**Ceiling-hung delta picking robot, 20 kg**

**Who needs it and why**
- Food and consumer-goods packers who lift cases, bags and trays from moving belts by hand. Small delta robots can't carry these loads.

**Goals**
- Payload 20 kg, gripper included, anywhere in the work area.
- 60 cycles a minute with 8 kg, moved 300 mm across and back.
- Work area 1600 mm across and 350 mm high, and 200 mm deeper over the middle 700 mm.
- Repeatability 1 mm.

**Where it works**
- Over open food, hosed down between shifts: IP65.
- No grease or oil on moving joints above the product.
- Arms stay up when power is cut.
- Worn joints are renewed with the robot hanging in place.

**What it fits**
- Our open ceiling frame: three pads with M16 bolts on a 600 mm circle, and a free lane 300 mm wide over each arm.
- Mounting face to the top of the work area: 1150 mm at most, for low halls.
- Mass 115 kg at most.
- Gripper flange ISO 9409-1-50-4-M6, with a G1/8 air port.
- A rotary unit, sold later: its body passes a 216 mm opening in the top, with eight M8 bolts on 263 mm. Its shaft needs the middle free.
- Existing control cabinet with three servo drives: 400 V, 9 kW in all.

**Volume and cost**
- 100 robots a year.
- Build cost up to €15,000 without the cabinet.

**Who makes it**
- A mid-sized machine builder with its own machining, sheet metal, welding and assembly. Regular suppliers cover castings, plastics, rubber, composites, heat treatment, coatings and drive parts.

The designer's answer:

**How far, and how hard**

I start with the linkage, because everything hangs on it. Each of three arms swings in its own vertical plane and moves the platform through a pair of parallel rods, so the platform stays level.

With arms of 495 mm that rise 40 degrees, the top of the work area lies about one rod length less 495 x sin 40 = 318 mm under the shoulders. Rods of 1300 mm would put it 982 mm down. With 233 mm from shoulder to mounting face and 20 mm to the tool face, that makes 1235 mm, and the hall allows 1150. Short rods fail at the other end. At the rim a rod leans sideways by asin(800/rod): 48 degrees at 1085 mm, but 63 at 900, where the rod's end would run into the bar that carries its ball. I take 1085 mm. The arms then work between -39.5 and +91 degrees, inside limits of -40 and +96.5.

For the load case, 300 mm in half a second needs 4 x 0.3/0.5² = 4.8 m/s², and the lifts add to that, so I size for 1 g. With 20 kg I estimate 470 N in a rod within 600 mm of the middle, and 1150 N at the lower rim. Two rods on a 495 mm lever ask at most 465 N m of a shoulder in the first case, and up to 1140 N m in the second. The arm's own weight and inertia come on top.

**Three drives that leave the middle free**

The cabinet gives 3 kW an axis. Such a motor has 9.55 N m at 3000 rpm and about three times that for short peaks. A single 10:1 stage would bring under 290 N m, too little. A two-stage planetary gearbox of 38.5:1 gives 9.55 x 38.5 x 0.94 = 345 N m continuously, 950 N m at its own limit, and 467 degrees/s. That moves the elbow at 4 m/s. The rim case can exceed 950. Holding 20 kg still there takes some 150 N m by my estimate, so at 0.5 g it asks at most 150 + 0.5 x (1140 - 150) = 645 N m, and the controller holds heavy loads to that beyond 600 mm from the middle. A brake in each motor keeps the arm up.

Gearbox, adapter and motor in line are 408 mm long. I could stand the motors upright on bevel gearboxes, but a 222 mm motor starting level with the base's underside would pass the 150 mm base and stick out into the customer's frame. I lay each drive along its shoulder axis instead. The three chase each other round the centre and leave it open for the rotary unit. The gearbox's own output bearings carry the arm, so nothing stands on the arm's far side.

**The base**

The drives hang under a 35 mm wing plate. Three walls 80 mm high join it to a 35 mm top plate, by which the robot hangs, and the hollow between takes the cables. One large casting would need a pattern over a metre wide and still have every seat machined. At 100 a year I rout both plates from ground aluminium plate and saw the walls from flat bar, which also serves the cost aim. Pockets 30 mm deep leave 5 mm webs. Eighteen M12 screws clamp the stack, and dowels place it, some in holes and some in slots.

Each gearbox sits in a milled bracket by its 140 mm pilot, held by ten M6 screws. At 12.5 kN each, friction 0.12 and 84 mm radius they hold about 1250 N m. Eleven M8 screws hold the arm on the output: 11 x 25 kN x 0.12 x 0.04 m is about 1300 N m.

**Hosed down, yet cool**

A cover closes each drive, so there is one smooth skin to wash. It is up to 244 mm deep. An injection mould of that size is hard to pay for with 300 covers a year, so I have 2 mm polycarbonate vacuum formed, with 3 degrees of draft. Its rim presses a foam gasket in a groove of the wing plate, and its nose another in the bracket. One M6 screw holds the far end.

A closed cover traps the motor's heat. The motor adapter therefore reaches up to the wing plate and presses a gap pad on it. For 300 W of loss, the 76 x 30 mm pad at 0.8 mm costs 300 x 0.0008/(6 x 0.076 x 0.030) = 18 K. The plate is the heat sink.

**Arms, rods and dry joints**

The arm is a bought carbon tube, 90 mm outside and 85 inside. Taking 70 GPa, two rods at 470 N bend it 0.3 mm over the 370 mm from the hub's mouth to the ball line; a 60 x 55 tube would give 1.2 mm. The rods are 30 x 26 mm carbon tubes that buckle at about 10 kN. All tubes are bonded to milled or turned aluminium ends. They stop on shoulders and are clocked by key pins, so length and angle don't depend on the glue.

Greased rod ends are ruled out over food. I use 25 mm hardened stainless balls in acetal cups that run dry. At 1150 N a cup sees 1150/283 mm² = 4 MPa. The ball's neck is 10 mm thick and 13.3 mm from the ball's centre: 1150 x 13.3/98 mm³ = 156 MPa, against 600 MPa yield. Fatigue isn't shown: the neck's notch under a reversing load has to be worked out. A 14 mm plain shank in a reamed seat keeps the bending off the stud's thread. One tension spring across each end of a rod pair holds the cups on with about 200 N.

The platform is milled to 24 mm thick and pocketed, with the gripper flange on a boss that ends 20 mm under the balls' centres.

**Cables**

Each motor has a 12 mm power lead and an 8 mm encoder lead. They pass a split entry plate on the wing plate, cross the hollow frame and end at sockets on the rear wall. Each power socket has its own earth screw there. No cable crosses a moving joint.

The hollow gets wet, and with open backs the 400 V sockets could give whoever hoses the robot down a shock. So on the bench each socket's tail, the encoder's too, is filled with silicone for 9 mm round the cable and the earth wire. A jet at 0.5 MPa would push on the power socket's filling with 64 mm² x 0.5 = 32 N, and 760 mm² of bonded face takes that at 0.04 MPa; silicone holds 0.5 or more. A bad lead is changed together with its socket.

**Putting it together**

Drives are built on the bench, then dowelled and screwed under the wing plate. Arms follow, then the walls with their leads, the top plate and the covers. Once the robot hangs, each brake is lifted and a 6 mm pin through hub and bracket sets the arm's zero. Rods go on last, and their springs are hooked in after them. For service a spreader lifts a cup off its ball, which pulls the spring to about 340 N. An M5 bolt pushes out a worn cup on site.

**Check against the brief**

- Work area: met, with only half a degree of arm travel to spare at the top.
- Mounting face to work area: met, 233 + 770 + 20 = 1023 mm against 1150.
- Payload: by estimate 20 kg is carried everywhere, but at 1 g only within 600 mm of the middle, and at 0.5 g beyond; to be tested.
- IP65: to be tested, at the covers' seals and at the sockets' silicone-filled backs, which water reaches inside the frame.
- 60 cycles a minute, 1 mm repeatability: to be tested. On a 495 mm arm 1 mm is 7 arcminutes, so the gearboxes are bought with a lash of 3 at most, 0.4 mm at the elbow; there is no encoder on the output. That may not do everywhere: at the lower rim, straight out along one arm, 1 mm of the tool sideways turns the other two elbows only 0.21 mm, one up and one down. Their lash can leave the tool 0.43/0.21 = 2 mm of play there, so the 1 mm may be missed, and that is the place to test first. To keep it there, the gearboxes must be ordered with a lash of 0.21/495 rad = 1.46 arcminutes at most.
- Mass: missed. Base 43, gearboxes and adapters 38, motors 28, arms 9, rods 4, platform 2, covers and small parts 7: about 131 kg against 115. I see no cheap way to shed 16 kg, so before release I ask the buyer whether the ceiling frame may carry 131; if not, lighter gearboxes and thinner plates have to be worked out, at a cost in money and stiffness. The model has neither yet.
- Arms stay up: brakes fitted, to be tested. Each needs some 150/38.5 = 4 N m plus the arm's weight, which the motor's order must name.
- Dry joints, renewed in place: met at the ball joints; each gearbox holds its oil behind a lip seal, to be tested.
- Frame pads, gripper flange and air port: met, M16 on 600 mm, four M6 on 50 mm and G1/8. Rotary seat: its 216 mm opening and eight M8 on 263 mm are there, but drive 1's power lead runs 88 mm from the axis. It would foul a full-width body deeper than 56 mm under the mounting face, so it has to be moved outward. The elbows rise 145 mm over the top plate and need lanes 300 mm wide, so this robot can't hang under a flat ceiling.
- Supply: met, three motors of 3 kW at 400 V.
- Cost: not costed; all parts have to be priced against €15,000 before release. Formed covers, sawn walls and the lack of a second encoder on each output serve it.

Some weak spots stay open. The screwed joints hold 1250 N m by friction, above the drive's 950 but below the gearbox's emergency rating of 1650. The cups are no overload coupling, so in a crash the drives must give way. That they do so below 1250 N m, with the rotors' inertia, has to be worked out, or a slipping coupling added. Motor temperature under a closed cover needs a test, and first a sum of how warm the wing plate gets: at full load it sheds 3 x 300 = 900 W. The frame's inside stays open to water: from above until a rotary unit closes the top, and from below through the wing plate's 150 mm centre hole. That plate's blind top pockets hold it above the food and need drains, which aren't drawn. In there the sockets' backs rely on their silicone alone, so it needs a hosing test before release.

design.py (build123d, millimetres) builds the pieces and their assembly, and ends with product, the parts list, where each made piece names the folder of its shop programs. Its other words: bodies: what moves as one, the first standing still; joins: how the copies of a body hold; joints: a tree, each at 0 in the pose drawn; loops: pins that close a linkage; couples: gears, screws, belts and cables; springs: their two ends; cables: drawn only; order: each copy with the way it comes from, and how far; show: about six seconds of the product at work; stands: false if it is held, hung or bolted down; mounted: what a wall, door or bench holds; yearly: how many are made in a year; spec: the ratings, loads, sizes and flows of such a product; drives: what moves each axis; tools: tool points with their payload. Part 1 of 3:

FILE: design.py
"""Ceiling-hung delta picking robot: three axes, 1600 mm work area, 20 kg."""
import functools
import math
from bisect import bisect

from build123d import *


# ---- Linkage. Arm 1 points along +x and its drive lies toward -y; the other two are turned about z.
ARM_ANGLES = (0, 120, 240)
SHOULDER_RADIUS = 175
UPPER_ARM = 495             # shoulder axis to ball line
FOREARM = 1085              # ball centre to ball centre
PLATFORM_RADIUS = 80
BALL_SPAN = 182
BALL_DROP = 46              # the ball line lies under the arm tube's axis
TUBE_RISE = 14
ARM_UP, ARM_DOWN = -40, 96.5    # limits of the ball line from horizontal, positive downward
# The work area is a cylinder over a cone, and its top lies WORK_TOP under the shoulders. The controller keeps the platform's balls inside it,
# which is 95 mm or more above the places where the rods fall into one plane. With 20 kg at 1 g a rod carries 470 N within 600 mm
# of the middle, and 1150 N at the lower rim.
WORK_D, WORK_TOP, WORK_HEIGHT, WORK_CONE = 1600, 770, 350, 200
ARM_MIDWAY = 55
GEAR_RATIO, SECOND_STAGE = 38.5, 5.5

# ---- Holes: size -> pitch, tap drill, clearance, counterbore
METRIC = {4: (0.7, 3.3, 4.5, 8), 5: (0.8, 4.2, 5.5, 10), 6: (1, 5, 6.6, 11), 8: (1.25, 6.8, 9, 15), 10: (1.5, 8.5, 11, 18), 12: (1.75, 10.2, 13, 20)}
DRILL_POINT, JIG_POINT = 140, 118
LEAD_IN = 0.5
DOWEL_D, DOWEL_LENGTH, DOWEL_DEPTH = 8, 20, 11      # ISO 2338
DOWEL_SLOT = (12, 8.02)     # a piece takes one dowel in a hole and the other in a slot, or three in slots

# ---- Top plate and frame
FRAME_APOTHEM = 205
WALL_THICK, WALL_HEIGHT, WALL_GAP = 35, 80, 0.6
TOP_THICK = 35
OPENING_D = 216
FRAME_SCREW_X = FRAME_APOTHEM - WALL_THICK / 2
FRAME_SCREW_Y = (-273, -158, -70, 70, 158, 273)
FRAME_SCREW_SINK = 13
FRAME_THREAD = (21, 24)     # tapped and drilled depths
FRAME_DOWEL_Y, FRAME_DOWEL_SHIFT = (-252, 252), 6      # a wall's one upper dowel stands further out than its lower pair
# The robot hangs by its corners from three pads of an open frame. The elbows rise 145 mm over the top plate,
# so that frame leaves a lane 300 mm wide free over each arm, from the plate's edge outward.
MOUNT_RADIUS, MOUNT_THREAD = 300, 16
INSERT_D, INSERT_PITCH, INSERT_LENGTH, INSERT_TAPPED = 20, 1.5, 22, 27
OPTION_CIRCLE, OPTION_HOLES = 263, 8        # seat for a rotary axis, M8
TOP_POCKET_DEPTH, TOP_POCKET_RIM, TOP_POCKET_END, POCKET_CORNER = 30, 142, 278, 11
OPENING_WALL, OPTION_THICK = 6, 16      # the opening's collar, and the ring round it that the M8 holes go through
WALL_SLOTS, WALL_SLOT_WIDTH, WALL_SLOT_DEPTH = ((-242, -170), (-146, -82), (-58, 58), (82, 146), (170, 242)), 27, 75
CORNER_RADIUS = 2 * FRAME_APOTHEM - WALL_THICK
SIDE_HALF = (CORNER_RADIUS - FRAME_APOTHEM / 2) / math.cos(math.radians(30))
WALL_SKEW = WALL_THICK * math.tan(math.radians(30))

# ---- Wing plate
WING_THICK = 35
SHOULDER_DROP = 83          # shoulder axis under the wing plate
BRACKET_RADIUS = 102
WING_EDGE = SHOULDER_RADIUS + BRACKET_RADIUS
WING_FRONT = -57
WING_CORNER = 35
WING_TIP_RADIUS, WING_TIP_Y, WING_TAPER = 112, -487, 20
WING_TIP_X = WING_EDGE - WING_TIP_RADIUS
NOTCH_UNDER, NOTCH_TOP, NOTCH_LAND = 50, 59, 3      # the notch over each arm is bevelled
CENTRE_HOLE_D = 150
WING_POCKET_DEPTH, CORNER_POCKET_DEPTH = 30, 22
GROOVE_INSET, GROOVE_WIDTH, GROOVE_DEPTH, GROOVE_END = 3.5, 8.5, 8, -204      # the outer wall keeps the cover's rim from spreading
GROOVE_LEAD, GROOVE_LEAD_END = 0.8, -220      # a chamfer leads the rim in, and stops short of the nose gasket
BRACKET_SCREW_D, BRACKET_SCREW_SINK, BRACKET_SCREW_BORE = 10, 11, 20
BRACKET_SCREWS = [(side * across, back) for side in (1, -1) for across, back in ((56, 14), (90, 53), (90, 126))]     # from the shoulder's plane and the front face
BRACKET_DOWELS = [(side * 90, 90) for side in (1, -1)]
FLANGE_RELIEF = (84, 112, 7, -136)      # width, length, depth and place of the room in which the gearbox's flange slides out
ENTRY_AT, ENTRY_WINDOW, ENTRY_SCREWS = (130, -205), (40, 56), (48, 64)
ENTRY_SIZE, GLAND_PITCH, GLAND_RIB = (60, 76, 17), 20, (1.5, 5)
M5_THREAD = (11, 14)

# ---- Gearbox bracket, from its front face backward
BRACKET_LENGTH, BRACKET_SLANT = 157, 35
BRACKET_SEAT, BRACKET_POCKET_D, CHEEK_INSIDE, CHEEK_DEPTH = 29.5, 180, 78, 40
BRACKET_FRONT, BRACKET_EYE_D = 4, 106      # the wall that hides the gearbox's nose
BRACKET_LIP, RECESS_DEPTH = 2.5, 8      # the nose gasket's seat
NOSE_PLAY = 0.3     # over the gasket the lip reaches in to the cover: the nose's keel rests on it, and each side has this play
BRACKET_THREAD, GEARBOX_THREAD = (18.5, 21), (17, 20)
FLANGE_PIN, FLANGE_PIN_ANGLE = (6, 16), 255     # ISO 2338; it stands in the gearbox's flange and clocks the gearbox in its pilot
FLANGE_SLOT, FLANGE_SLOT_DEPTH = (8, 6.02), 7       # the pin's slot points at the axis, so that the pilot alone centres the gearbox
# To zero an axis, its brake is lifted and a 6 h6 pin is pushed through the hub into the bracket: the ball line then lies level with the shoulder.
ZERO_PIN_D, ZERO_PIN_AT = 6, (42, 42)       # along the tube and under it

# ---- Gearbox, from its output face backward; ISO 9409-1-80 output, 140 mm housing pilot
OUTPUT_Y = -48.5
OUTPUT_D, OUTPUT_CIRCLE, OUTPUT_PLACES, OUTPUT_PILOT_D = 100, 80, 12, 50       # eleven M8 and one 8 H7 pin hole
OUTPUT_PIN_DEPTH = 10       # the dowel stands on this hole's floor and enters a radial slot of the hub, which its spigot alone centres
GEARBOX_D, GEARBOX_BORE, GEARBOX_FLANGE_D, GEARBOX_FLANGE_THICK, GEARBOX_CIRCLE, GEARBOX_PLACES = 140, 120, 179, 10, 168, 12
GEARBOX_FLANGE = OUTPUT_Y - WING_FRONT + BRACKET_SEAT
RING_START, RING_END, GEARBOX_END = 76, 111, 156
MAIN_BEARING, MAIN_BEARINGS_AT = (85, 120, 23), (24.5, 52)    # 32917
OUTPUT_SEAL, OUTPUT_SEAL_AT = (97.6, 120.3, 10), 14     # ISO 6194 100 x 120 x 10, lip and case as moulded
INPUT_BEARING, INPUT_BEARING_AT = (40, 68, 15), 138     # 6008
SLOW_STAGE, FAST_STAGE = (26, 117, 82, 22, 4), (17, 102, 119, 12, 3)      # sun, ring, start, width, planets; pitch circles
PLANET_PIN_D, RUN = 14, 0.04        # RUN: play on a diameter that turns or centres
CLAMP_D, CLAMP_AT, CLAMP_OFFSET = 54, 171, -19

# ---- Motor adapter and motor: IEC 60072 flange with a 110 pilot and holes on 130
MOTOR_SQUARE, MOTOR_CORNER, MOTOR_PILOT_D, MOTOR_CIRCLE = 116, 6, 110, 130
ADAPTER_THICK, ADAPTER_BORE, ADAPTER_PILOT_D, ADAPTER_RECESS = 30, 60, 76, 4
ADAPTER_CIRCLE, ADAPTER_CLOCK, ADAPTER_SINK = 90, 30, 11
MOTOR_THREAD = (16, 20)
# The adapter reaches up to the wing plate and presses a gap pad on it, so the plate is the heat sink that the motor's rating counts on.
SADDLE_WIDTH, SADDLE_FILLET, PAD_THICK, PAD_GAP = 76, 8.5, 1, 0.8
PLUG_D, PLUG_PITCH, PLUG_LENGTH, PLUG_TAPPED = 14, 1.5, 10, 13
MOTOR_FLANGE, MOTOR_BODY, MOTOR_LENGTH, MOTOR_SHAFT = 12, 180, 222, (24, 50)
STATOR, STATOR_AT, END_SHIELD = (62, 106, 85), 36, 8
FRONT_BEARING, FRONT_BEARING_AT, REAR_BEARING, REAR_BEARING_AT = (25, 52, 15), 3, (20, 47, 14), 166     # 6205 and 6204
BRAKE, BRAKE_AT, ENCODER, ENCODER_AT = (30, 92, 26), 138, (10, 58, 26), 180
PLUG_OFFSET = 25            # plugs beside the motor
POWER = dict(cable=12, thread=23, body=27, length=50, height=0, at=166, panel=20, nut=24)       # M23
SIGNAL = dict(cable=8, thread=17, body=22, length=42, height=34, at=203, panel=16, nut=19)      # M17
SOCKET_REACH, SOCKET_THREAD = 20, 8

# ---- Cover. Rows: y, depth, x of the keel, depth of the straight sides
COVER_INSET, COVER_WALL, COVER_DRAFT = 4, 2, 3
COVER_ROWS = [(-592, 60, 165, 0), (-585, 116, 165, 0), (-568, 180, 165, 0), (-541, 219, 166, 0), (-502, 239, 170, 0), (-452, 244, 177, 0),
              (-392, 232, 188, 0), (-313, 211, 197, 10), (-230, 191, 188, 44), (-162, 180, 175, 83), (-120, 179, 175, 88), (-60, 179, 175, 88)]
COVER_WIDEST, COVER_TURN = -305, 40     # on each side of the widest place the draft leans toward it
COVER_SHOULDER = (-232, -296, 45, 30)       # where the inner side leaves the bracket and meets the wing's edge, and the radii at the edge and at the bracket
GASKET_THICK, GASKET_SQUEEZE = 6, 1.8     # soft closed-cell foam, 15 kPa at 25%, drawn at its free thickness
GASKET_TOP, GASKET_EAR = -4, 1      # along the slant: where the nose gasket meets the wing plate, and its ears the rim gasket
RIM_GASKET_END = -210
COVER_SCREW_DROP = 15
COVER_PIVOT, COVER_TILT, COVER_SLIDE = -110, 1.1, 6     # the nose is pushed over the lip, then the rim swings up into its groove about this y
TAB_THICK, TAB_WIDTH, TAB_NOSE, TAB_FOOT, TAB_SCREWS = 2.5, 42, 9, 34, (24, 25)
CLINCH_SHANK, CLINCH_BODY, COVER_WASHER = (8.7, 0.9), (11, 4), (6.4, 12, 1.6)       # M6 self-clinching nut and nylon washer

# ---- The base's connectors: a plate for each drive, over a window in the rear wall
PANEL_Y, PANEL_HEIGHT = (114, -114, 226), 52        # along the wall, and over the wing plate
PANEL_SIZE, PANEL_THICK, PANEL_SCREWS, PANEL_WINDOW, WINDOW_CORNER = (80, 56), 2, (56, 44), (70, 32), 8.5
PANEL_SOCKETS, PANEL_PLAY, PANEL_FLAT = (-20.5, 23.5), 0.3, 1       # a flat on each socket keeps it from turning
PANEL_THREAD, PANEL_TAIL, EARTH_TAIL, CABLE_BEND = 12, 24, 19, 38
POTTING_UNDER, POTTING_DEPTH = 5, 9     # silicone seals each socket's tail, as the frame's inside gets wet; its diameter is that much under the socket's thread
EARTH_HEIGHT, EARTH_WIRE, EARTH_WASHER = 11, 3.6, (5.3, 10, 0.6)
LUG_RING, LUG_BARREL = (5.3, 10, 0.8), (5.5, 8, 18)

# ---- Upper arm, along its tube from the shoulder axis
TUBE_D = 90
TUBE_BORE, GLUE_GAP = 85, 0.1
# Each bonded tube stops on a shoulder at both ends, and a notch in each end slides over a pin that clocks the fitting.
ARM_KEY, ROD_KEY, KEY_WEB, KEY_PLAY = (6, 12), (4, 8), 1.5, 0.04       # ISO 2338 pins, their distance from the shoulder, and the notch's play
HUB_D, HUB_MOUTH_D, HUB_LENGTH, HUB_TAPER, HUB_STEP, HUB_FACE, HUB_FLOOR = 104, 98, 123, 88, 50, 9, 58
HUB_SINK, HUB_SPIGOT, HUB_POCKET = 11, 4, (40, 52)
HUB_SCREW, HUB_WASHER, HUB_SINK_D = 60, (15, 1.6), 16       # M8, with a hardened captive washer
HUB_BOSS_D, HUB_BOSS = 96, 25       # the side that lies on the gearbox
TUBE_END = 480
HEAD_SPIGOT, HEAD_BORE, HEAD_LEDGE = 45, 78, (68, 10)       # the ledge holds the key pin
HEAD_TOP, BAR_HALF, BAR_HEIGHT, BAR_THICK = 3, 55, 24, 25
BAR_EDGE = 5                # a chamfer on the edge that the spring passes when the rods lean far

# ---- Ball studs, cups and forearms
BALL_D, NECK_D, NECK_COVE = 25, 10, 3
STUD_REACH = BALL_SPAN / 2 - BAR_HALF
STUD_THREAD, STUD_TAPPED = (12, 32), (35, 39)       # tightened to 50 N m
STUD_PILOT, PILOT_PLAY, PILOT_FILLET, PILOT_CHAMFER = (14, 10), 0.02, 0.8, 1    # a plain shank in a reamed seat takes the bending off the thread
STUD_COLLAR, STUD_FLATS = (20, 8), 13
STUD_RELIEF, RELIEF_FILLET, STUD_FILLET, FLAT_FILLET = (9.4, 4), 1, 1.5, 1
HOLDER_D, HOLDER_LENGTH, HOLDER_FLOOR, RAMP, RAMP_BLEND = 36, 96, 52, 26, 8
CUP_D, CUP_LAND, CUP_PRESS, CUP_PLAY, CUP_RELIEF = 31, 5, 0.02, 0.06, (4, 12.7)
CUP_MOUTH = 1.5             # the cup reaches past the ball's centre, so that the rod's force can't lever it off
CUP_BEAD, BEAD_AT, BEAD_WIDTH, BEAD_RAMP = 0.1, 1.5, 2, 0.8     # it snaps into a groove at 0.7% strain
CUP_DEPTH = 15
ROD_D = 30
ROD_BORE = 26
ROLLER_THREAD, ROLLER_BORE, EJECTOR_THREAD = (10, 12.5), 6.1, 5
AXLE, AXLE_THREAD, AXLE_HEAD = (6, 8), (4, 8), (9, 2.5)     # a shoulder screw, tightened on its shoulder to 2 N m
ROLLER_AT, ROLLER_SEAT, ROLLER_D, ROLLER_LENGTH, ROLLER_GROOVE = 37, 16.5, 12, 7.8, (9, 3.15)
WIRE_D, WIRE_BEND, WIRE_LEG, WIRE_APEX, WIRE_TAIL = 3, 6, 18, 45, 6
SPRING_D, SPRING_WIRE, SPRING_COILS = 20, 3.2, 21
SPRING_EYE, SPRING_HOOK, SPRING_END = 11, 180, 14.5     # the small hook's mean diameter and wrap, and its length to the first coil; its mouth takes the bracket's wire
SPRING_TENSION = 115        # close wound with this initial tension; stretched 9.1 mm at some 10 N/mm, it pulls with about 200 N as fitted

# ---- Platform; tool face ISO 9409-1-50-4-M6
PLATFORM_THICK, PLATFORM_EDGE, PLATFORM_NOTCH = 24, 2, 11
PLATFORM_BOSS_D, PLATFORM_RIB, PLATFORM_POCKET_DEPTH, PLATFORM_CORNER = 63, 7, 19, 6.5
TOOL_CIRCLE, TOOL_RECESS, TOOL_PIN, TOOL_THREAD, AIR_PORT = 50, (31.5, 6), (6, 10), (14, 18), (9.728, 0.907, 8.8)     # the port is G1/8
TOOL_FACE = 20      # under the balls, so that a wide gripper clears the holders

# ---- Worked out
BALL_ALONG = math.sqrt(UPPER_ARM**2 - BALL_DROP**2)
ARM_POSE = math.degrees(math.asin(BALL_DROP / UPPER_ARM)) - TUBE_RISE
ELBOW_RADIUS = SHOULDER_RADIUS + UPPER_ARM * math.cos(math.radians(ARM_POSE))
WRIST = Vector(PLATFORM_RADIUS, 0, TOOL_FACE)
ELBOW = Vector(ELBOW_RADIUS, 0, WRIST.Z + math.sqrt(FOREARM**2 - (ELBOW_RADIUS - PLATFORM_RADIUS) ** 2))
SHOULDER_HEIGHT = ELBOW.Z + UPPER_ARM * math.sin(math.radians(ARM_POSE))
WING_Z = SHOULDER_HEIGHT + SHOULDER_DROP
WALL_Z = WING_Z + WING_THICK
TOP_Z = WALL_Z + WALL_HEIGHT
COVER_TIP = COVER_ROWS[0][0]
COVER_LEAN = math.tan(math.radians(COVER_DRAFT))
COVER_RIM = GROOVE_DEPTH - GASKET_THICK + GASKET_SQUEEZE
LIP_THICK = RECESS_DEPTH - GASKET_THICK
HEAD_SLANT = math.degrees(math.atan2(BAR_THICK - HEAD_TOP, TUBE_D / 2 + BALL_DROP - BAR_HEIGHT / 2))
ARM_TUBE, ROD_TUBE = TUBE_END - HUB_FLOOR, FOREARM - 2 * HOLDER_FLOOR
STUD_PITCH, STUD_SEAT = METRIC[STUD_THREAD[0]][0], (STUD_PILOT[0], STUD_PILOT[1] + 1)
HOOK_RADIUS = (ROLLER_GROOVE[0] + WIRE_D) / 2
WIRE_SIDE = ROLLER_SEAT + ROLLER_LENGTH / 2
UP, DOWN = (Align.CENTER, Align.CENTER, Align.MIN), (Align.CENTER, Align.CENTER, Align.MAX)


def polar(radius, angle):
    return radius * math.cos(math.radians(angle)), radius * math.sin(math.radians(angle))


def circle_of(diameter, count, start=0):
    return [polar(diameter / 2, start + 360 * k / count) for k in range(count)]


def thrice(points):
    """The same points at each of the three arms."""
    return [tuple(Vector(p).rotate(Axis.Z, a))[:2] for a in ARM_ANGLES for p in points]


def corners(centre, size):
    return [(centre[0] + i * size[0] / 2, centre[1] + j * size[1] / 2) for i in (-1, 1) for j in (-1, 1)]


def on_wall(points):
    """Points of the wing plate, on a frame wall."""
    return [(x - FRAME_SCREW_X, y) for x, y in points]


def on_wing(points):
    """Points of a bracket's top face, on the wing plate."""
    return [(SHOULDER_RADIUS + across, WING_FRONT - back) for across, back in points]


FRAME_SCREWS = [(FRAME_SCREW_X, y) for y in FRAME_SCREW_Y]
LOWER_DOWELS = [(FRAME_SCREW_X - FRAME_DOWEL_SHIFT, y) for y in FRAME_DOWEL_Y]
UPPER_DOWEL = (FRAME_SCREW_X + FRAME_DOWEL_SHIFT, FRAME_DOWEL_Y[0])
MOUNTS = circle_of(2 * MOUNT_RADIUS, 3, 60)
TAB_FACE = COVER_TIP + COVER_WALL
TAB_HOLES = [(side * TAB_SCREWS[0] / 2, TAB_SCREWS[1]) for side in (-1, 1)]
PANEL_HOLES = corners((0, 0), PANEL_SCREWS)
WING_TAB_HOLES = [(WING_TIP_X + x, TAB_FACE + y) for x, y in TAB_HOLES]
ENTRY_HOLES = corners(ENTRY_AT, ENTRY_SCREWS)
GEARBOX_HOLES = circle_of(GEARBOX_CIRCLE, GEARBOX_PLACES)
GEARBOX_SCREWS = [(x, y) for x, y in GEARBOX_HOLES if abs(x) > 1]       # the bracket's seat doesn't reach the top and the bottom hole
FLANGE_PIN_AT = polar(GEARBOX_CIRCLE / 2, FLANGE_PIN_ANGLE)
ZERO_HOLE = tuple(Vector(ZERO_PIN_AT[0], -ZERO_PIN_AT[1]).rotate(Axis.Z, ARM_POSE + TUBE_RISE))[:2]      # in the bracket
ADAPTER_HOLES = circle_of(ADAPTER_CIRCLE, 4, ADAPTER_CLOCK)
MOTOR_HOLES = circle_of(MOTOR_CIRCLE, 4, 45)
OUTPUT_PIN, *OUTPUT_HOLES = circle_of(OUTPUT_CIRCLE, OUTPUT_PLACES)
TOOL_HOLES, TOOL_PIN_AT = circle_of(TOOL_CIRCLE, 4), polar(TOOL_CIRCLE / 2, 45)


def drilled(d, depth, point=DRILL_POINT):
    """A blind hole under the current locations, with the drill's point."""
    with BuildPart(mode=Mode.PRIVATE) as drill:
        Cylinder(d / 2, depth, align=DOWN)
        with Locations((0, 0, -depth)):
            Cone(0, d / 2, d / 2 / math.tan(math.radians(point / 2)), align=DOWN)
    add(drill.part, mode=Mode.SUBTRACT)


def bored(d, depth):
    Cylinder(d / 2, depth, align=DOWN, mode=Mode.SUBTRACT)


def lead_in(d, size=LEAD_IN):
    Cone(d / 2 - size, d / 2 + size, 2 * size, align=DOWN, mode=Mode.SUBTRACT)


def tapped(size, thread, depth):
    bored(size, thread)
    drilled(METRIC[size][1], depth)


def ream_drill(d):
    """The stock drill that goes before a reamer."""
    return round(d - (0.2 if d <= 13 else 0.5), 1)


def reamed(d, depth):
    bored(d, depth)
    drilled(ream_drill(d), depth + 1)
    lead_in(d)


def stud_seat():
    bored(*STUD_SEAT)
    drilled(ream_drill(STUD_SEAT[0]), STUD_SEAT[1], JIG_POINT)
    lead_in(STUD_SEAT[0], PILOT_CHAMFER)
    tapped(STUD_THREAD[0], *STUD_TAPPED)


def dowel_slot(at, angle, size=DOWEL_SLOT, more=0):
    """A slot along that angle; more widens it all round."""
    with BuildSketch() as slot:
        with Locations(at):
            SlotOverall(size[0] + 2 * more, size[1] + 2 * more, rotation=angle)
    return slot.sketch


def cut_dowel_slot(at, angle, face=Rot(0, 0, 0), size=DOWEL_SLOT, depth=DOWEL_DEPTH):
    """The slot and its lead-in, on a face whose z points into the metal."""
    extrude(face * dowel_slot(at, angle, size), depth, dir=Plane(face).z_dir, mode=Mode.SUBTRACT)
    loft([face * Pos(0, 0, z) * dowel_slot(at, angle, size, LEAD_IN - z) for z in (0, LEAD_IN)], ruled=True, mode=Mode.SUBTRACT)


def under(z=0):
    """A face that looks down, with x and y as seen from above."""
    return lambda points: Locations(*[Location((x, y, z), (180, 0, 0)) for x, y in points])


def over(z):
    return lambda points: Locations(*[(x, y, z) for x, y in points])


def turned(*points):
    """Revolves a profile of (radius, z) about z."""
    with BuildSketch(Plane.XZ, mode=Mode.PRIVATE) as profile:
        Polygon(*points, align=None)
    revolve(Plane.XZ * profile.sketch_local, Axis.Z)


def make_ring(bore, outside, width):
    with BuildPart() as ring:
        Cylinder(outside / 2, width, align=UP)
        Cylinder(bore / 2, width, align=UP, mode=Mode.SUBTRACT)
    return ring.part


# ---------------------------------------------------------------- base

def top_outline():
    with BuildSketch() as outline:
        Polygon(*thrice([(FRAME_APOTHEM, -SIDE_HALF), (FRAME_APOTHEM, SIDE_HALF)]), align=None)
    return outline.sketch


def top_pockets():
    with BuildSketch() as pockets:
        RegularPolygon(FRAME_APOTHEM - WALL_THICK, 3, major_radius=False, rotation=60)
        RegularPolygon(TOP_POCKET_END, 3, major_radius=False, mode=Mode.INTERSECT)
        Circle(TOP_POCKET_RIM, mode=Mode.SUBTRACT)
        with PolarLocations(FRAME_APOTHEM - WALL_THICK, 3):
            Rectangle(2 * WALL_THICK, 2 * POCKET_CORNER, mode=Mode.SUBTRACT)
        fillet(pockets.vertices(), POCKET_CORNER)
    return pockets.sketch


def top_slots():
    """The slots of a wall go on into the plate over it."""
    return Pos(FRAME_SCREW_X, 0) * wall_slots(WALL_SLOTS)


def make_top_plate():
    top = over(TOP_THICK)
    with BuildPart() as plate:
        extrude(top_outline(), TOP_THICK)
        extrude(top_pockets(), TOP_POCKET_DEPTH, dir=(0, 0, 1), mode=Mode.SUBTRACT)
        add(make_ring(OPENING_D + 2 * OPENING_WALL, 2 * TOP_POCKET_RIM + 1, TOP_THICK - OPTION_THICK), mode=Mode.SUBTRACT)
        for angle in ARM_ANGLES:
            extrude(Rot(0, 0, angle) * top_slots(), TOP_POCKET_DEPTH, dir=(0, 0, 1), mode=Mode.SUBTRACT)
            cut_dowel_slot(UPPER_DOWEL, 90, Rot(0, 0, angle))
        with top([(0, 0)]):
            bored(OPENING_D, TOP_THICK)
        with top(thrice(FRAME_SCREWS)):
            bored(METRIC[12][2], TOP_THICK)
            bored(METRIC[12][3], FRAME_SCREW_SINK)
        with top(MOUNTS):
            bored(INSERT_D, INSERT_TAPPED)
            bored(INSERT_D - INSERT_PITCH, TOP_THICK)
        with top(circle_of(OPTION_CIRCLE, OPTION_HOLES)):
            bored(8, OPTION_THICK + 1)
    return plate.part


def wall_outline():
    """The three walls chase each other round the triangle; each one's free end is a cut corner."""
    with BuildSketch() as outline:
        half = WALL_THICK / 2
        Polygon((half, WALL_GAP - SIDE_HALF), (half, SIDE_HALF), (-half, SIDE_HALF + WALL_SKEW), (-half, WALL_GAP + WALL_SKEW - SIDE_HALF), align=None)
    return outline.sketch


def wall_slots(spans):
    with BuildSketch() as slots:
        for start, end in spans:
            with Locations((0, (start + end) / 2)):
                SlotOverall(end - start, WALL_SLOT_WIDTH, rotation=90)
    return slots.sketch


def make_frame_wall(slots=WALL_SLOTS):
    round_hole, slot = on_wall(LOWER_DOWELS)
    with BuildPart() as wall:
        extrude(wall_outline(), WALL_HEIGHT)
        extrude(Plane.XY.offset(WALL_HEIGHT) * wall_slots(slots), WALL_SLOT_DEPTH, dir=(0, 0, -1), mode=Mode.SUBTRACT)
        with over(WALL_HEIGHT)(on_wall(FRAME_SCREWS)):
            bored(METRIC[12][2], WALL_HEIGHT)
        with over(WALL_HEIGHT)(on_wall([UPPER_DOWEL])):
            reamed(DOWEL_D, DOWEL_DEPTH)
        with under()([round_hole]):
            reamed(DOWEL_D, DOWEL_DEPTH)
        cut_dowel_slot(slot, 90)
    return wall.part


# On the rear wall: the middle of each window, z outward and y up; and under it, on the inner face, its earth screw.
WALL_PANELS = [Plane((WALL_THICK / 2, y, PANEL_HEIGHT), (0, 1, 0), (1, 0, 0)).location for y in PANEL_Y]
WALL_EARTHS = [Plane((-WALL_THICK / 2, y, EARTH_HEIGHT), (0, 0, 1), (-1, 0, 0)).location for y in PANEL_Y]
REAR_SLOTS = [(start, end) for start, end in WALL_SLOTS if not any(start < y < end for y in PANEL_Y)]


def panel_window():
    with BuildSketch() as window:
        RectangleRounded(*PANEL_WINDOW, WINDOW_CORNER)
    return window.sketch


def make_connector_wall():
    plain = make_frame_wall(REAR_SLOTS)
    with BuildPart() as wall:
        add(plain)
        for panel in WALL_PANELS:
            extrude(panel * panel_window(), WALL_THICK, dir=(-1, 0, 0), mode=Mode.SUBTRACT)
        with Locations(*WALL_EARTHS, *[panel * Pos(x, y) for panel in WALL_PANELS for x, y in PANEL_HOLES]):
            tapped(5, *M5_THREAD)
    return wall.part


def socket_section(plug, play=0):
    """A base socket's threaded neck, with its flat on top."""
    r = (plug["panel"] + play) / 2
    with BuildSketch() as neck:
        Circle(r)
        with Locations((0, r - PANEL_FLAT)):
            Rectangle(2 * r, r, align=(Align.CENTER, Align.MIN), mode=Mode.SUBTRACT)
    return neck.sketch


def make_connector_plate():
    with BuildPart() as plate:
        with BuildSketch():
            RectangleRounded(*PANEL_SIZE, 3)
            with Locations(*PANEL_HOLES):
                Circle(METRIC[5][2] / 2, mode=Mode.SUBTRACT)
            for x, plug in zip(PANEL_SOCKETS, (POWER, SIGNAL)):
                add(Pos(x, 0) * socket_section(plug, PANEL_PLAY), mode=Mode.SUBTRACT)
        extrude(amount=PANEL_THICK)
    return plate.part


def inner_edge(y, inset=0):
    """The point at y of a wing's slanted edge, or of a line inside it."""
    x0, y0 = polar(WING_TIP_RADIUS - inset, 180 + WING_TAPER)
    return WING_TIP_X + x0 - (y - WING_TIP_Y - y0) * math.tan(math.radians(WING_TAPER)), y


def wing_tip(inset=0):
    """Start, middle and end of the round end."""
    return [(WING_TIP_X + x, WING_TIP_Y + y) for x, y in (polar(WING_TIP_RADIUS - inset, a) for a in (0, -80, WING_TAPER - 180))]


NOTCH_ANGLE = 30 + WING_TAPER
_x, _y, _ = Vector(inner_edge(WING_TIP_Y)).rotate(Axis.Z, 120)
NOTCH_APEX = (_x - (_y - WING_FRONT) / math.tan(math.radians(NOTCH_ANGLE)), WING_FRONT)


def notch_arc(radius):
    """Start, middle and end of the round between a wing's front and the next wing's slanted edge."""
    half = math.radians(NOTCH_ANGLE / 2)
    reach = ((radius / math.tan(half), 0), (radius / math.sin(half) - radius, NOTCH_ANGLE / 2), (radius / math.tan(half), NOTCH_ANGLE))
    return [Vector(NOTCH_APEX) + Vector(polar(*r)) for r in reach]


def wing_outline(notch):
    with BuildSketch() as outline:
        with BuildLine():
            for angle in ARM_ANGLES:
                def at(point, more=0):
                    return Vector(point).rotate(Axis.Z, angle + more)
                ThreePointArc(*[at(p) for p in notch_arc(notch)])
                Line(at(notch_arc(notch)[0]), at((WING_EDGE - WING_CORNER, WING_FRONT)))
                RadiusArc(at((WING_EDGE - WING_CORNER, WING_FRONT)), at((WING_EDGE, WING_FRONT - WING_CORNER)), WING_CORNER)
                Line(at((WING_EDGE, WING_FRONT - WING_CORNER)), at(wing_tip()[0]))
                ThreePointArc(*[at(p) for p in wing_tip()])
                Line(at(wing_tip()[2]), at(notch_arc(notch)[2], 240))
        make_face()
    return outline.sketch


def notch_web(radius, z):
    """What fills the corner of a notch at height z."""
    start, middle, end = notch_arc(radius)
    behind = Vector(NOTCH_APEX) - Vector(polar(radius / 2, NOTCH_ANGLE / 2))
    return Pos(0, 0, z) * Face(Wire([Edge.make_three_point_arc(start, middle, end), Edge.make_line(end, behind), Edge.make_line(behind, start)]))


@functools.cache
def cover_plan(inset):
    """The cover's outline on the wing plate, at that distance inside the plate's edge."""
    leaves, meets, outer, inner = COVER_SHOULDER
    nose, front, more = SHOULDER_RADIUS - BRACKET_RADIUS + COVER_INSET, WING_FRONT, inset - COVER_INSET
    with BuildSketch() as plan:
        with BuildLine():
            tip = wing_tip(COVER_INSET)
            ThreePointArc(*tip)
            FilletPolyline(tip[2], inner_edge(meets, COVER_INSET), (nose, leaves), (nose, front), radius=(outer, inner))
            Polyline((nose, front), (WING_EDGE - COVER_INSET, front), tip[0])
        make_face()
        if more:
            offset(amount=-more, kind=Kind.INTERSECTION)
    return plan.sketch


def cover_track(inset, width, end):
    """A band along the cover's rim, open toward the bracket."""
    with BuildSketch() as band:
        add(cover_plan(inset))
        add(cover_plan(inset + width), mode=Mode.SUBTRACT)
        with Locations((0, end)):
            Rectangle(4 * WING_EDGE, WING_EDGE, align=(Align.CENTER, Align.MIN), mode=Mode.SUBTRACT)
    return band.sketch


def cover_groove(end=GROOVE_END):
    with BuildSketch() as groove:
        add(cover_track(GROOVE_INSET, GROOVE_WIDTH, end))
        fillet(groove.vertices().filter_by_position(Axis.Y, end - 0.1, end + 0.1), GROOVE_WIDTH / 2 - 0.5)
    return groove.sketch


def groove_mouth():
    with BuildSketch() as mouth:
        add(cover_groove(GROOVE_LEAD_END))
        offset(amount=GROOVE_LEAD)
    return mouth.sketch


# Lightening pockets of one wing: under its cover, and on top inside the frame. Corner points
UNDER_POCKETS = [[(262, -400), (262, -500), (234, -553), (96, -553), (73, -517), (31, -400)],
                 [(262, -394), (262, -240), (202, -240), (202, -314), (118, -314), (118, -260), (72, -248), (4, -296), (4, -324), (29, -394)]]
TOP_POCKETS = [[(160, -54), (164, 82), (199, 82), (199, 146), (150, 146), (132, 156), (18, 90), (84, 38), (84, -54)]]
CORNER_POCKETS = [[(168, -86), (168, -164), (100, -164), (100, -86)]]       # shallower, over the gearbox's flange


def pockets_of(outlines):
    with BuildSketch() as pockets:
        for points in outlines:
            with BuildLine():
                FilletPolyline(*points, radius=POCKET_CORNER, close=True)
            make_face()
    return pockets.sketch


def flange_relief():
    with BuildSketch() as relief:
        with Locations((SHOULDER_RADIUS, FLANGE_RELIEF[3])):
            RectangleRounded(*FLANGE_RELIEF[:2], 5.5)
    return relief.sketch


def entry_window():
    with BuildSketch() as window:
        with Locations(ENTRY_AT):
            RectangleRounded(*ENTRY_WINDOW, 8.5)
    return window.sketch


def make_wing_plate():
    top, land = over(WING_THICK), WING_THICK - NOTCH_LAND
    with BuildPart() as plate:
        extrude(wing_outline(NOTCH_UNDER), WING_THICK, dir=(0, 0, 1))
        for angle in ARM_ANGLES:
            turn = Rot(0, 0, angle)
            loft([turn * notch_web(r, z) for r, z in ((NOTCH_UNDER, 0), (NOTCH_TOP, land), (NOTCH_TOP, WING_THICK))], ruled=True)
            for sketch, depth in ((cover_groove(), GROOVE_DEPTH), (pockets_of(UNDER_POCKETS), WING_POCKET_DEPTH), (flange_relief(), FLANGE_RELIEF[2]), (entry_window(), WING_THICK)):
                extrude(turn * sketch, depth, dir=(0, 0, 1), mode=Mode.SUBTRACT)
            extrude(turn * groove_mouth(), 2 * GROOVE_LEAD, dir=(0, 0, 1), taper=45, mode=Mode.SUBTRACT)
            for outlines, depth in ((TOP_POCKETS, WING_POCKET_DEPTH), (CORNER_POCKETS, CORNER_POCKET_DEPTH)):
                extrude(turn * Pos(0, 0, WING_THICK) * pockets_of(outlines), depth, dir=(0, 0, -1), mode=Mode.SUBTRACT)
            cut_dowel_slot(on_wing(BRACKET_DOWELS)[1], 0, turn)
        with top([(0, 0)]):
            bored(CENTRE_HOLE_D, WING_THICK)
        with top(thrice(on_wing(BRACKET_SCREWS))):
            bored(METRIC[BRACKET_SCREW_D][2], WING_THICK)
            bored(BRACKET_SCREW_BORE, BRACKET_SCREW_SINK)
        with top(thrice(FRAME_SCREWS)):
            tapped(12, *FRAME_THREAD)
        with top(thrice(ENTRY_HOLES)):
            tapped(5, *M5_THREAD)
        with under()(thrice(WING_TAB_HOLES)):
            tapped(5, *M5_THREAD)
        with top(thrice(LOWER_DOWELS)):
            reamed(DOWEL_D, DOWEL_DEPTH)
        with under()(thrice(on_wing(BRACKET_DOWELS)[:1])):
            reamed(DOWEL_D, DOWEL_DEPTH)
    return plate.part


# ---------------------------------------------------------------- gearbox bracket

# Its slanted back: the origin lies on the top edge, y runs up the slope and z points out of the face.
SLANT = Plane((0, SHOULDER_DROP, BRACKET_LENGTH), (1, 0, 0), (0, -math.sin(math.radians(BRACKET_SLANT)), math.cos(math.radians(BRACKET_SLANT))))
BRACKET_PLACE = Pos(SHOULDER_RADIUS, WING_FRONT, -SHOULDER_DROP) * Rot(90, 0, 0)     # on the wing plate


def u_shape(radius, top):
    with BuildSketch() as shape:
        Circle(radius)
        Rectangle(2 * radius, top, align=(Align.CENTER, Align.MIN))
        with Locations((0, top)):
            Rectangle(3 * radius, radius, align=(Align.CENTER, Align.MIN), mode=Mode.SUBTRACT)
    return shape.sketch


def slanted_u(radius, shift=0, top=20, lean=0):
    """Where a U of that radius meets the slanted back, in that plane. With a lean, its sides close in from the top edge."""
    stretch = 1 / math.cos(math.radians(BRACKET_SLANT))
    centre, waist = shift - SHOULDER_DROP * stretch, radius - lean * SHOULDER_DROP
    with BuildSketch() as shape:
        with BuildLine():
            side = [(waist, centre), *[(radius, GASKET_TOP)] * bool(lean), (radius, top)]
            Polyline(*side, *[(-x, y) for x, y in side[::-1]])
            EllipticalCenterArc((0, centre), waist, radius * stretch, start_angle=180, arc_size=180)
        make_face()
    return shape.sketch


def nose_recess(top=20):
    return slanted_u(BRACKET_RADIUS - BRACKET_LIP, top=top, lean=COVER_LEAN)


def nose_mouth(top=20):
    """The opening in the lip. Its inner edge carries the cover's keel."""
    radius, slant = BRACKET_RADIUS - COVER_INSET + NOSE_PLAY, math.radians(BRACKET_SLANT)
    rise = SHOULDER_DROP + radius - COVER_ROWS[-1][1] - LIP_THICK * math.sin(slant)
    return slanted_u(radius, rise / math.cos(slant), top, COVER_LEAN)


BRACKET_TOP = Plane((0, SHOULDER_DROP, 0), (1, 0, 0), (0, 1, 0))
FLANGE_SLOT_PLACE = Pos(*FLANGE_PIN_AT, BRACKET_SEAT) * Rot(0, 0, FLANGE_PIN_ANGLE) * Rot(180, 0, 0)


def cheek_gap():
    """The room between the cheeks, on the top face."""
    with BuildSketch() as gap:
        with Locations((0, -BRACKET_SEAT)):
            RectangleRounded(2 * CHEEK_INSIDE, BRACKET_LENGTH, POCKET_CORNER, align=(Align.CENTER, Align.MAX))
    return BRACKET_TOP * gap.sketch


def make_gearbox_bracket():
    with BuildPart() as bracket:
        extrude(u_shape(BRACKET_RADIUS, SHOULDER_DROP), BRACKET_LENGTH, dir=(0, 0, 1))
        with BuildSketch(BRACKET_TOP) as plan:
            Rectangle(2 * BRACKET_RADIUS, BRACKET_LENGTH, align=(Align.CENTER, Align.MAX))
            fillet(plan.vertices().group_by(Axis.Y)[-1], WING_CORNER)
        extrude(amount=-SHOULDER_DROP - BRACKET_RADIUS - 1, mode=Mode.INTERSECT)
        split(bisect_by=SLANT, keep=Keep.BOTTOM)
        extrude(SLANT * nose_mouth(), RECESS_DEPTH, dir=-SLANT.z_dir, mode=Mode.SUBTRACT)
        extrude(SLANT.offset(-LIP_THICK) * nose_recess(), GASKET_THICK, dir=-SLANT.z_dir, mode=Mode.SUBTRACT)
        extrude(cheek_gap(), CHEEK_DEPTH, dir=(0, -1, 0), mode=Mode.SUBTRACT)
        with over(BRACKET_SEAT)([(0, 0)]):
            Cylinder(BRACKET_POCKET_D / 2, BRACKET_LENGTH, align=UP, mode=Mode.SUBTRACT)
            bored(BRACKET_EYE_D, BRACKET_SEAT)
            bored(GEARBOX_D, BRACKET_SEAT - BRACKET_FRONT)
            lead_in(GEARBOX_D)
        with over(BRACKET_SEAT)(GEARBOX_SCREWS):
            tapped(6, *GEARBOX_THREAD)
        cut_dowel_slot((0, 0), 0, FLANGE_SLOT_PLACE, FLANGE_SLOT, FLANGE_SLOT_DEPTH)
        with under()([ZERO_HOLE]):
            bored(ZERO_PIN_D, BRACKET_FRONT)
            lead_in(ZERO_PIN_D)
        with Locations(BRACKET_TOP):
            with Locations(*[(x, -z) for x, z in BRACKET_SCREWS]):
                tapped(BRACKET_SCREW_D, *BRACKET_THREAD)
            with Locations(*[(x, -z) for x, z in BRACKET_DOWELS]):
                reamed(DOWEL_D, DOWEL_DEPTH)
    return bracket.part


def adapter_outline():
    """The motor's square, and on its outer side the saddle under the wing plate."""
    half = MOTOR_SQUARE / 2
    with BuildSketch() as outline:
        add(motor_square())
        with Locations((half, 0)):
            Rectangle(SADDLE_WIDTH, SHOULDER_DROP - PAD_GAP, align=(Align.MAX, Align.MIN))
        fillet(outline.vertices().sort_by_distance((half - SADDLE_WIDTH, half, 0))[0], SADDLE_FILLET)
    return outline.sketch


def make_gap_pad():     # drawn at its free thickness
    with BuildPart() as pad:
        Box(SADDLE_WIDTH, ADAPTER_THICK, PAD_THICK, align=UP)
    return pad.part


def make_motor_adapter():
    back = over(ADAPTER_THICK)
    with BuildPart() as adapter:
        extrude(adapter_outline(), ADAPTER_THICK, dir=(0, 0, 1))
        with back([(0, 0)]):
            bored(ADAPTER_BORE, ADAPTER_THICK)
            bored(MOTOR_PILOT_D, ADAPTER_RECESS)
            lead_in(MOTOR_PILOT_D)
        with under()([(0, 0)]):
            bored(ADAPTER_PILOT_D, ADAPTER_RECESS)
            lead_in(ADAPTER_PILOT_D)
        with back(ADAPTER_HOLES):
            bored(METRIC[6][2], ADAPTER_THICK)
            bored(METRIC[6][3], ADAPTER_SINK)
        with back(MOTOR_HOLES):
            tapped(8, *MOTOR_THREAD)
        with Locations(Location((CLAMP_OFFSET, -MOTOR_SQUARE / 2, CLAMP_AT - GEARBOX_END), (90, 0, 0))):     # way to the clamp screw
            bored(PLUG_D, PLUG_TAPPED)
            bored(PLUG_D - PLUG_PITCH, MOTOR_SQUARE / 2)
    return adapter.part


def motor_square():
    with BuildSketch() as square:
        Rectangle(MOTOR_SQUARE, MOTOR_SQUARE)
        chamfer(square.vertices(), MOTOR_CORNER)
    return square.sketch


# ---------------------------------------------------------------- cover

def cover_row(y):
    """Depth, keel and straight side at y, on smooth curves through the rows."""
    k = min(max(bisect([row[0] for row in COVER_ROWS], y) - 1, 0), len(COVER_ROWS) - 2)

    def slope(i, column):
        rates = [(b[column] - a[column]) / (b[0] - a[0]) for a, b in zip(COVER_ROWS[max(i - 1, 0):i + 1], COVER_ROWS[max(i - 1, 0) + 1:i + 2])]
        p, q = rates[0], rates[-1]
        return 2 * p * q / (p + q) if p * q > 0 else 0

    a, b = COVER_ROWS[k:k + 2]
    step = b[0] - a[0]
    t = (y - a[0]) / step
    return [(1 + 2 * t) * (1 - t) ** 2 * a[c] + t * (1 - t) ** 2 * step * slope(k, c) + t * t * (3 - 2 * t) * b[c] + t * t * (t - 1) * step * slope(k + 1, c) for c in (1, 2, 3)]


def cover_section(y, wall, top):
    """The cover across y: two drafted sides and an elliptic bottom, on a plane that leans by the nearer end's draft. With a wall, the room inside."""
    depth, keel, straight = cover_row(y)
    depth -= wall * math.hypot(1, cover_row(y + 0.5)[0] - cover_row(y - 0.5)[0])
    rim = (cover_plan(COVER_INSET + wall) & Edge.make_line((-WING_EDGE, y), (2 * WING_EDGE, y))).bounding_box()
    lean = COVER_LEAN * math.tanh((COVER_WIDEST - y) / COVER_TURN)

    def point(half, z):
        sunk = max(z - straight, 0) / (depth - straight)
        return Vector(keel + (half - math.copysign(COVER_LEAN, half) * z) * math.sqrt(1 - sunk**2), y + lean * z, -z)

    levels = [-top] + [depth * math.sin(math.radians(a)) for a in range(9, 90, 9)]
    points = [point(rim.max.X - keel, z) for z in levels] + [point(0, depth)] + [point(rim.min.X - keel, z) for z in levels[::-1]]
    return Face(Wire([Edge.make_spline(points, parameters=list(range(len(points)))), Edge.make_line(points[-1], points[0])]))


@functools.cache
def cover_body(wall, top):
    """The formed shape before its nose is trimmed; top is how far it reaches over the wing plate's underside."""
    reach = WING_TIP_Y - COVER_TIP - wall
    round_end = [WING_TIP_Y - reach * math.sin(math.radians(a)) / math.sin(math.radians(76)) for a in range(76, 0, -7)]
    straight = [WING_TIP_Y + 5 + 14 * k for k in range(31)]
    shoulder = [y + 7 for y in straight if COVER_SHOULDER[1] - 14 < y < COVER_SHOULDER[0] + 14]
    with BuildPart() as body:
        loft([cover_section(y, wall, top) for y in sorted(round_end + straight + shoulder)])
    return body.part


# Where the cover's nose is cut, on the wing plate: it presses its gasket into the bracket's recess.
NOSE_CUT = Plane(BRACKET_PLACE * SLANT.offset(GASKET_THICK - GASKET_SQUEEZE - RECESS_DEPTH).location)
COVER_SCREW = Location((WING_TIP_X, COVER_TIP, 0), (90 + COVER_DRAFT, 0, 0)) * Pos(0, -COVER_SCREW_DROP, 0)


@functools.cache
def make_cover():
    with BuildPart() as cover:
        add(cover_body(0, COVER_RIM + 1))
        add(cover_body(COVER_WALL, COVER_RIM + 2), mode=Mode.SUBTRACT)
        split(bisect_by=NOSE_CUT, keep=Keep.TOP)
        split(bisect_by=Plane.XY.offset(COVER_RIM), keep=Keep.BOTTOM)
        with Locations(COVER_SCREW):
            Hole(METRIC[6][2] / 2, 2 * COVER_WALL)
    return cover.part


def make_rim_gasket():
    with BuildPart() as gasket:
        extrude(cover_track(GROOVE_INSET, GROOVE_WIDTH, RIM_GASKET_END), GASKET_THICK, dir=(0, 0, 1))
    return gasket.part


def nose_gasket_outline():
    with BuildSketch() as outline:
        add(nose_recess(GASKET_EAR))        # its ears close the ends of the wing plate's groove
        Rectangle(2 * (BRACKET_RADIUS - GROOVE_INSET), 4 * BRACKET_LENGTH, mode=Mode.INTERSECT)
        add(slanted_u(BRACKET_POCKET_D / 2, -RECESS_DEPTH * math.tan(math.radians(BRACKET_SLANT))), mode=Mode.SUBTRACT)
    return outline.sketch


def make_nose_gasket():
    with BuildPart() as gasket:
        extrude(nose_gasket_outline(), GASKET_THICK, dir=(0, 0, 1))
    return gasket.part


TAB_LEG = Rot(-COVER_DRAFT, 0, 0)       # the cover bracket's leg leans with the cover's end
TAB_HEIGHT = COVER_SCREW_DROP - COVER_WALL * math.sin(math.radians(COVER_DRAFT))     # of the screw, along the leg
TAB_NUT = TAB_LEG * Location((0, TAB_THICK, TAB_HEIGHT), (-90, 0, 0))


def angle_section(thick, foot, height):
    """A bent angle in the yz plane: its foot runs along +y on z = 0, its leg up from y = 0. The inside radius is one thickness."""
    along, across = (Vector(polar(1, angle - COVER_DRAFT)) for angle in (90, 0))
    inside = Vector(thick / math.tan(math.radians(45 - COVER_DRAFT / 2)), thick)
    with BuildSketch() as section:
        Polygon((0, 0), (foot, 0), (foot, thick), inside, along * height + across * thick, along * height, align=None)
        fillet(section.vertices().sort_by_distance(inside)[0], thick)
        fillet(section.vertices().sort_by_distance((0, 0, 0))[0], 2 * thick)
    return Plane.YZ * section.sketch


def tab_face():
    """The cover bracket's leg: it tapers to a round nose about the screw."""
    straight = 2 * TAB_THICK + 1
    with BuildSketch() as face:
        with Locations((0, straight)):
            Rectangle(TAB_WIDTH, 2 * straight, align=(Align.CENTER, Align.MAX))
        with Locations((0, TAB_HEIGHT)):
            Circle(TAB_NOSE)
        slope = math.atan2(TAB_HEIGHT - straight, TAB_WIDTH / 2) + math.asin(TAB_NOSE / math.hypot(TAB_HEIGHT - straight, TAB_WIDTH / 2))
        x, y = TAB_NOSE * math.sin(slope), TAB_HEIGHT + TAB_NOSE * math.cos(slope)
        Polygon((-TAB_WIDTH / 2, straight), (TAB_WIDTH / 2, straight), (x, y), (-x, y), align=None)
    return face.sketch


def make_cover_bracket():
    with BuildPart() as bracket:
        extrude(angle_section(TAB_THICK, TAB_FOOT, TAB_HEIGHT + TAB_NOSE + 1), TAB_WIDTH, both=True)
        extrude(TAB_LEG * (Plane.XZ * tab_face()), TAB_FOOT + 1, both=True, mode=Mode.INTERSECT)
        with over(TAB_THICK)(TAB_HOLES):
            bored(METRIC[5][2], TAB_THICK)
        with Locations(TAB_NUT):
            bored(CLINCH_SHANK[0], TAB_THICK + 1)
    return bracket.part


# ---------------------------------------------------------------- upper arm: z along the tube, x up, y along the shoulder axis toward the drive

HUB_BACK = -OUTPUT_Y
# The key pins stand on the arm's underside; z points outward from each pin's outer end.
HUB_KEY = Location((-HUB_D / 2, 0, HUB_FLOOR + KEY_WEB + ARM_KEY[0] / 2), (0, -90, 0))
HEAD_KEY = Location((-TUBE_D / 2, 0, -KEY_WEB - ARM_KEY[0] / 2), (0, -90, 0))


def hub_face(y):
    """A plane across the shoulder axis that looks away from the drive; its x runs along the tube."""
    return Plane((0, y, 0), (0, 0, 1), (0, -1, 0))


def hub_tongue(d):
    """The hub's root, seen along the shoulder axis."""
    return Rot(0, 0, -90) * u_shape(d / 2, HUB_STEP)

def make_arm_hub():
    with BuildPart() as hub:
        turned((0, HUB_STEP), (HUB_D / 2, HUB_STEP), (HUB_D / 2, HUB_TAPER), (HUB_MOUTH_D / 2, HUB_LENGTH), (0, HUB_LENGTH))
        extrude(hub_face(-HUB_FACE) * hub_tongue(HUB_D), HUB_FACE + HUB_BOSS, dir=(0, 1, 0))
        extrude(hub_face(HUB_BOSS) * hub_tongue(HUB_BOSS_D), HUB_BACK - HUB_BOSS, dir=(0, 1, 0))
        split(bisect_by=hub_face(HUB_BACK), keep=Keep.TOP)
        with over(HUB_LENGTH)([(0, 0)]):
            bored(TUBE_D + 2 * GLUE_GAP, HUB_LENGTH - HUB_FLOOR)
            lead_in(TUBE_D + 2 * GLUE_GAP)
        with Locations(hub_face(HUB_BACK)):
            Cylinder((OUTPUT_PILOT_D - RUN) / 2, HUB_SPIGOT - LEAD_IN, align=DOWN)
            with Locations((0, 0, LEAD_IN - HUB_SPIGOT)):
                Cone((OUTPUT_PILOT_D - RUN) / 2 - LEAD_IN, (OUTPUT_PILOT_D - RUN) / 2, LEAD_IN, align=DOWN)
            with under(-HUB_SPIGOT)([(0, 0)]):
                bored(HUB_POCKET[0], HUB_POCKET[1] + HUB_SPIGOT)
        cut_dowel_slot(OUTPUT_PIN, 0, hub_face(HUB_BACK).location)
        with Locations(hub_face(-HUB_FACE)):
            with Locations(*OUTPUT_HOLES):
                bored(METRIC[8][2], HUB_BACK + HUB_FACE)
                bored(HUB_SINK_D, HUB_SINK)
            with Locations(ZERO_PIN_AT):
                bored(ZERO_PIN_D, HUB_BACK + HUB_FACE)
                lead_in(ZERO_PIN_D)
        with Locations(HUB_KEY):
            bored(*ARM_KEY)
    return hub.part


def make_tube(bore, outside, length, key):
    """A bought carbon tube, with a notch at each end, on its -x side."""
    with BuildPart() as tube:
        add(make_ring(bore, outside, length))
        with BuildSketch(Plane.YZ):
            with Locations((0, 0), (0, length)):
                SlotOverall(2 * (KEY_WEB + key + LEAD_IN), key + KEY_PLAY, rotation=90)
        extrude(amount=-outside, mode=Mode.SUBTRACT)
    return tube.part


def head_outline():
    """The tube's round, flared to the bar that carries the ball studs."""
    r, x, y = TUBE_D / 2, BAR_HEIGHT / 2 - BALL_DROP, BAR_HALF
    touch = polar(r, math.degrees(math.atan2(y, x) - math.acos(r / math.hypot(x, y))))
    with BuildSketch() as outline:
        with BuildLine():
            ThreePointArc(touch, (r, 0), (touch[0], -touch[1]))
            Polyline(touch, (x, y), (x - BAR_HEIGHT, y), (x - BAR_HEIGHT, -y), (x, -y), (touch[0], -touch[1]))
        make_face()
    return outline.sketch


HEAD_FACE = Plane((TUBE_D / 2, 0, HEAD_TOP), (0, 1, 0), (math.sin(math.radians(HEAD_SLANT)), 0, math.cos(math.radians(HEAD_SLANT))))
HEAD_STUDS = [Location((-BALL_DROP, side * BAR_HALF, BALL_ALONG - TUBE_END), (-90 * side, 0, 0)) for side in (1, -1)]


def make_elbow_head():
    spigot, ledge = TUBE_BORE / 2 - GLUE_GAP, HEAD_LEDGE[0] / 2
    with BuildPart() as head:
        extrude(head_outline(), BAR_THICK, dir=(0, 0, 1))
        chamfer(head.edges().group_by(Axis.X)[0].sort_by(Axis.Z)[-1], BAR_EDGE)
        split(bisect_by=HEAD_FACE, keep=Keep.BOTTOM)
        turned((ledge, 0), (spigot, 0), (spigot, 1 - HEAD_SPIGOT), (spigot - 1, -HEAD_SPIGOT), (HEAD_BORE / 2, -HEAD_SPIGOT), (HEAD_BORE / 2, -HEAD_LEDGE[1]), (ledge, -HEAD_LEDGE[1]))
        with Locations(*HEAD_STUDS):
            stud_seat()
        with Locations(HEAD_KEY):
            bored(*ARM_KEY)
    return head.part


BARREL_R = NECK_D / 2 + NECK_COVE
COVE_Z = STUD_REACH - math.sqrt((BALL_D / 2 + NECK_COVE) ** 2 - BARREL_R**2)
COVE_END = (Vector(0, STUD_REACH) * NECK_COVE + Vector(BARREL_R, COVE_Z) * (BALL_D / 2)) / (BALL_D / 2 + NECK_COVE)     # where the cove meets the ball


def make_ball_stud():
    (thread, length), (collar, seat), (relief, wide) = STUD_THREAD, STUD_COLLAR, STUD_RELIEF
    pilot, step = (STUD_PILOT[0] - PILOT_PLAY) / 2, -STUD_PILOT[1]
    top, barrel_end = (0, STUD_REACH + BALL_D / 2), (BARREL_R, COVE_Z - NECK_COVE)
    with BuildPart() as stud:
        with BuildSketch(Plane.XZ):
            with BuildLine():
                Polyline(top, (0, -length), (thread / 2 - 1, -length), (thread / 2, 1 - length), (thread / 2, step - wide))
                FilletPolyline((thread / 2, step - wide), (relief / 2, step - wide), (relief / 2, step), (pilot - LEAD_IN, step), radius=RELIEF_FILLET)
                Line((pilot - LEAD_IN, step), (pilot, step + LEAD_IN))
                FilletPolyline((pilot, step + LEAD_IN), (pilot, 0), (collar / 2, 0), radius=PILOT_FILLET)
                Polyline((collar / 2, 0), (collar / 2, seat), (BARREL_R + STUD_FILLET, seat))
                RadiusArc((BARREL_R + STUD_FILLET, seat), (BARREL_R, seat + STUD_FILLET), STUD_FILLET)
                Line((BARREL_R, seat + STUD_FILLET), barrel_end)
                ThreePointArc(barrel_end, (NECK_D / 2, COVE_Z), COVE_END)
                ThreePointArc(COVE_END, (BALL_D / 2, STUD_REACH), top)
            make_face()
        revolve(axis=Axis.Z)
        with BuildSketch(Plane.XZ):     # spanner flats
            with Locations(*[(side * (STUD_FLATS + BALL_D) / 2, seat) for side in (1, -1)]):
                RectangleRounded(BALL_D, COVE_Z - seat, FLAT_FILLET, align=(Align.CENTER, Align.MIN))
        extrude(amount=BALL_D, both=True, mode=Mode.SUBTRACT)
    return stud.part


# ---------------------------------------------------------------- forearm: origin at the ball's centre, z along the rod, x toward the other rod

def cup_profile(d, ramp=0):
    """The cup's outside, which is also its seat: a land with a bead, a 45 degree cone and a floor."""
    r, bead, end = d / 2, CUP_D / 2 + CUP_BEAD, BEAD_AT + BEAD_WIDTH
    return [(r, CUP_MOUTH), (r, -BEAD_AT), (bead, -BEAD_AT - ramp), (bead, ramp - end), (r, -end), (r, -CUP_LAND), (r + CUP_LAND - CUP_DEPTH, -CUP_DEPTH)]


CUP_PLACE = Rot(0, 90, 0)
HOLDER_KEY = Location((HOLDER_D / 2, 0, HOLDER_FLOOR + KEY_WEB + ROD_KEY[0] / 2), (0, 90, 0))
ROLLER_PLACES = [Location((0, side * ROLLER_SEAT, ROLLER_AT), (-90 * side, 0, 0)) for side in (1, -1)]
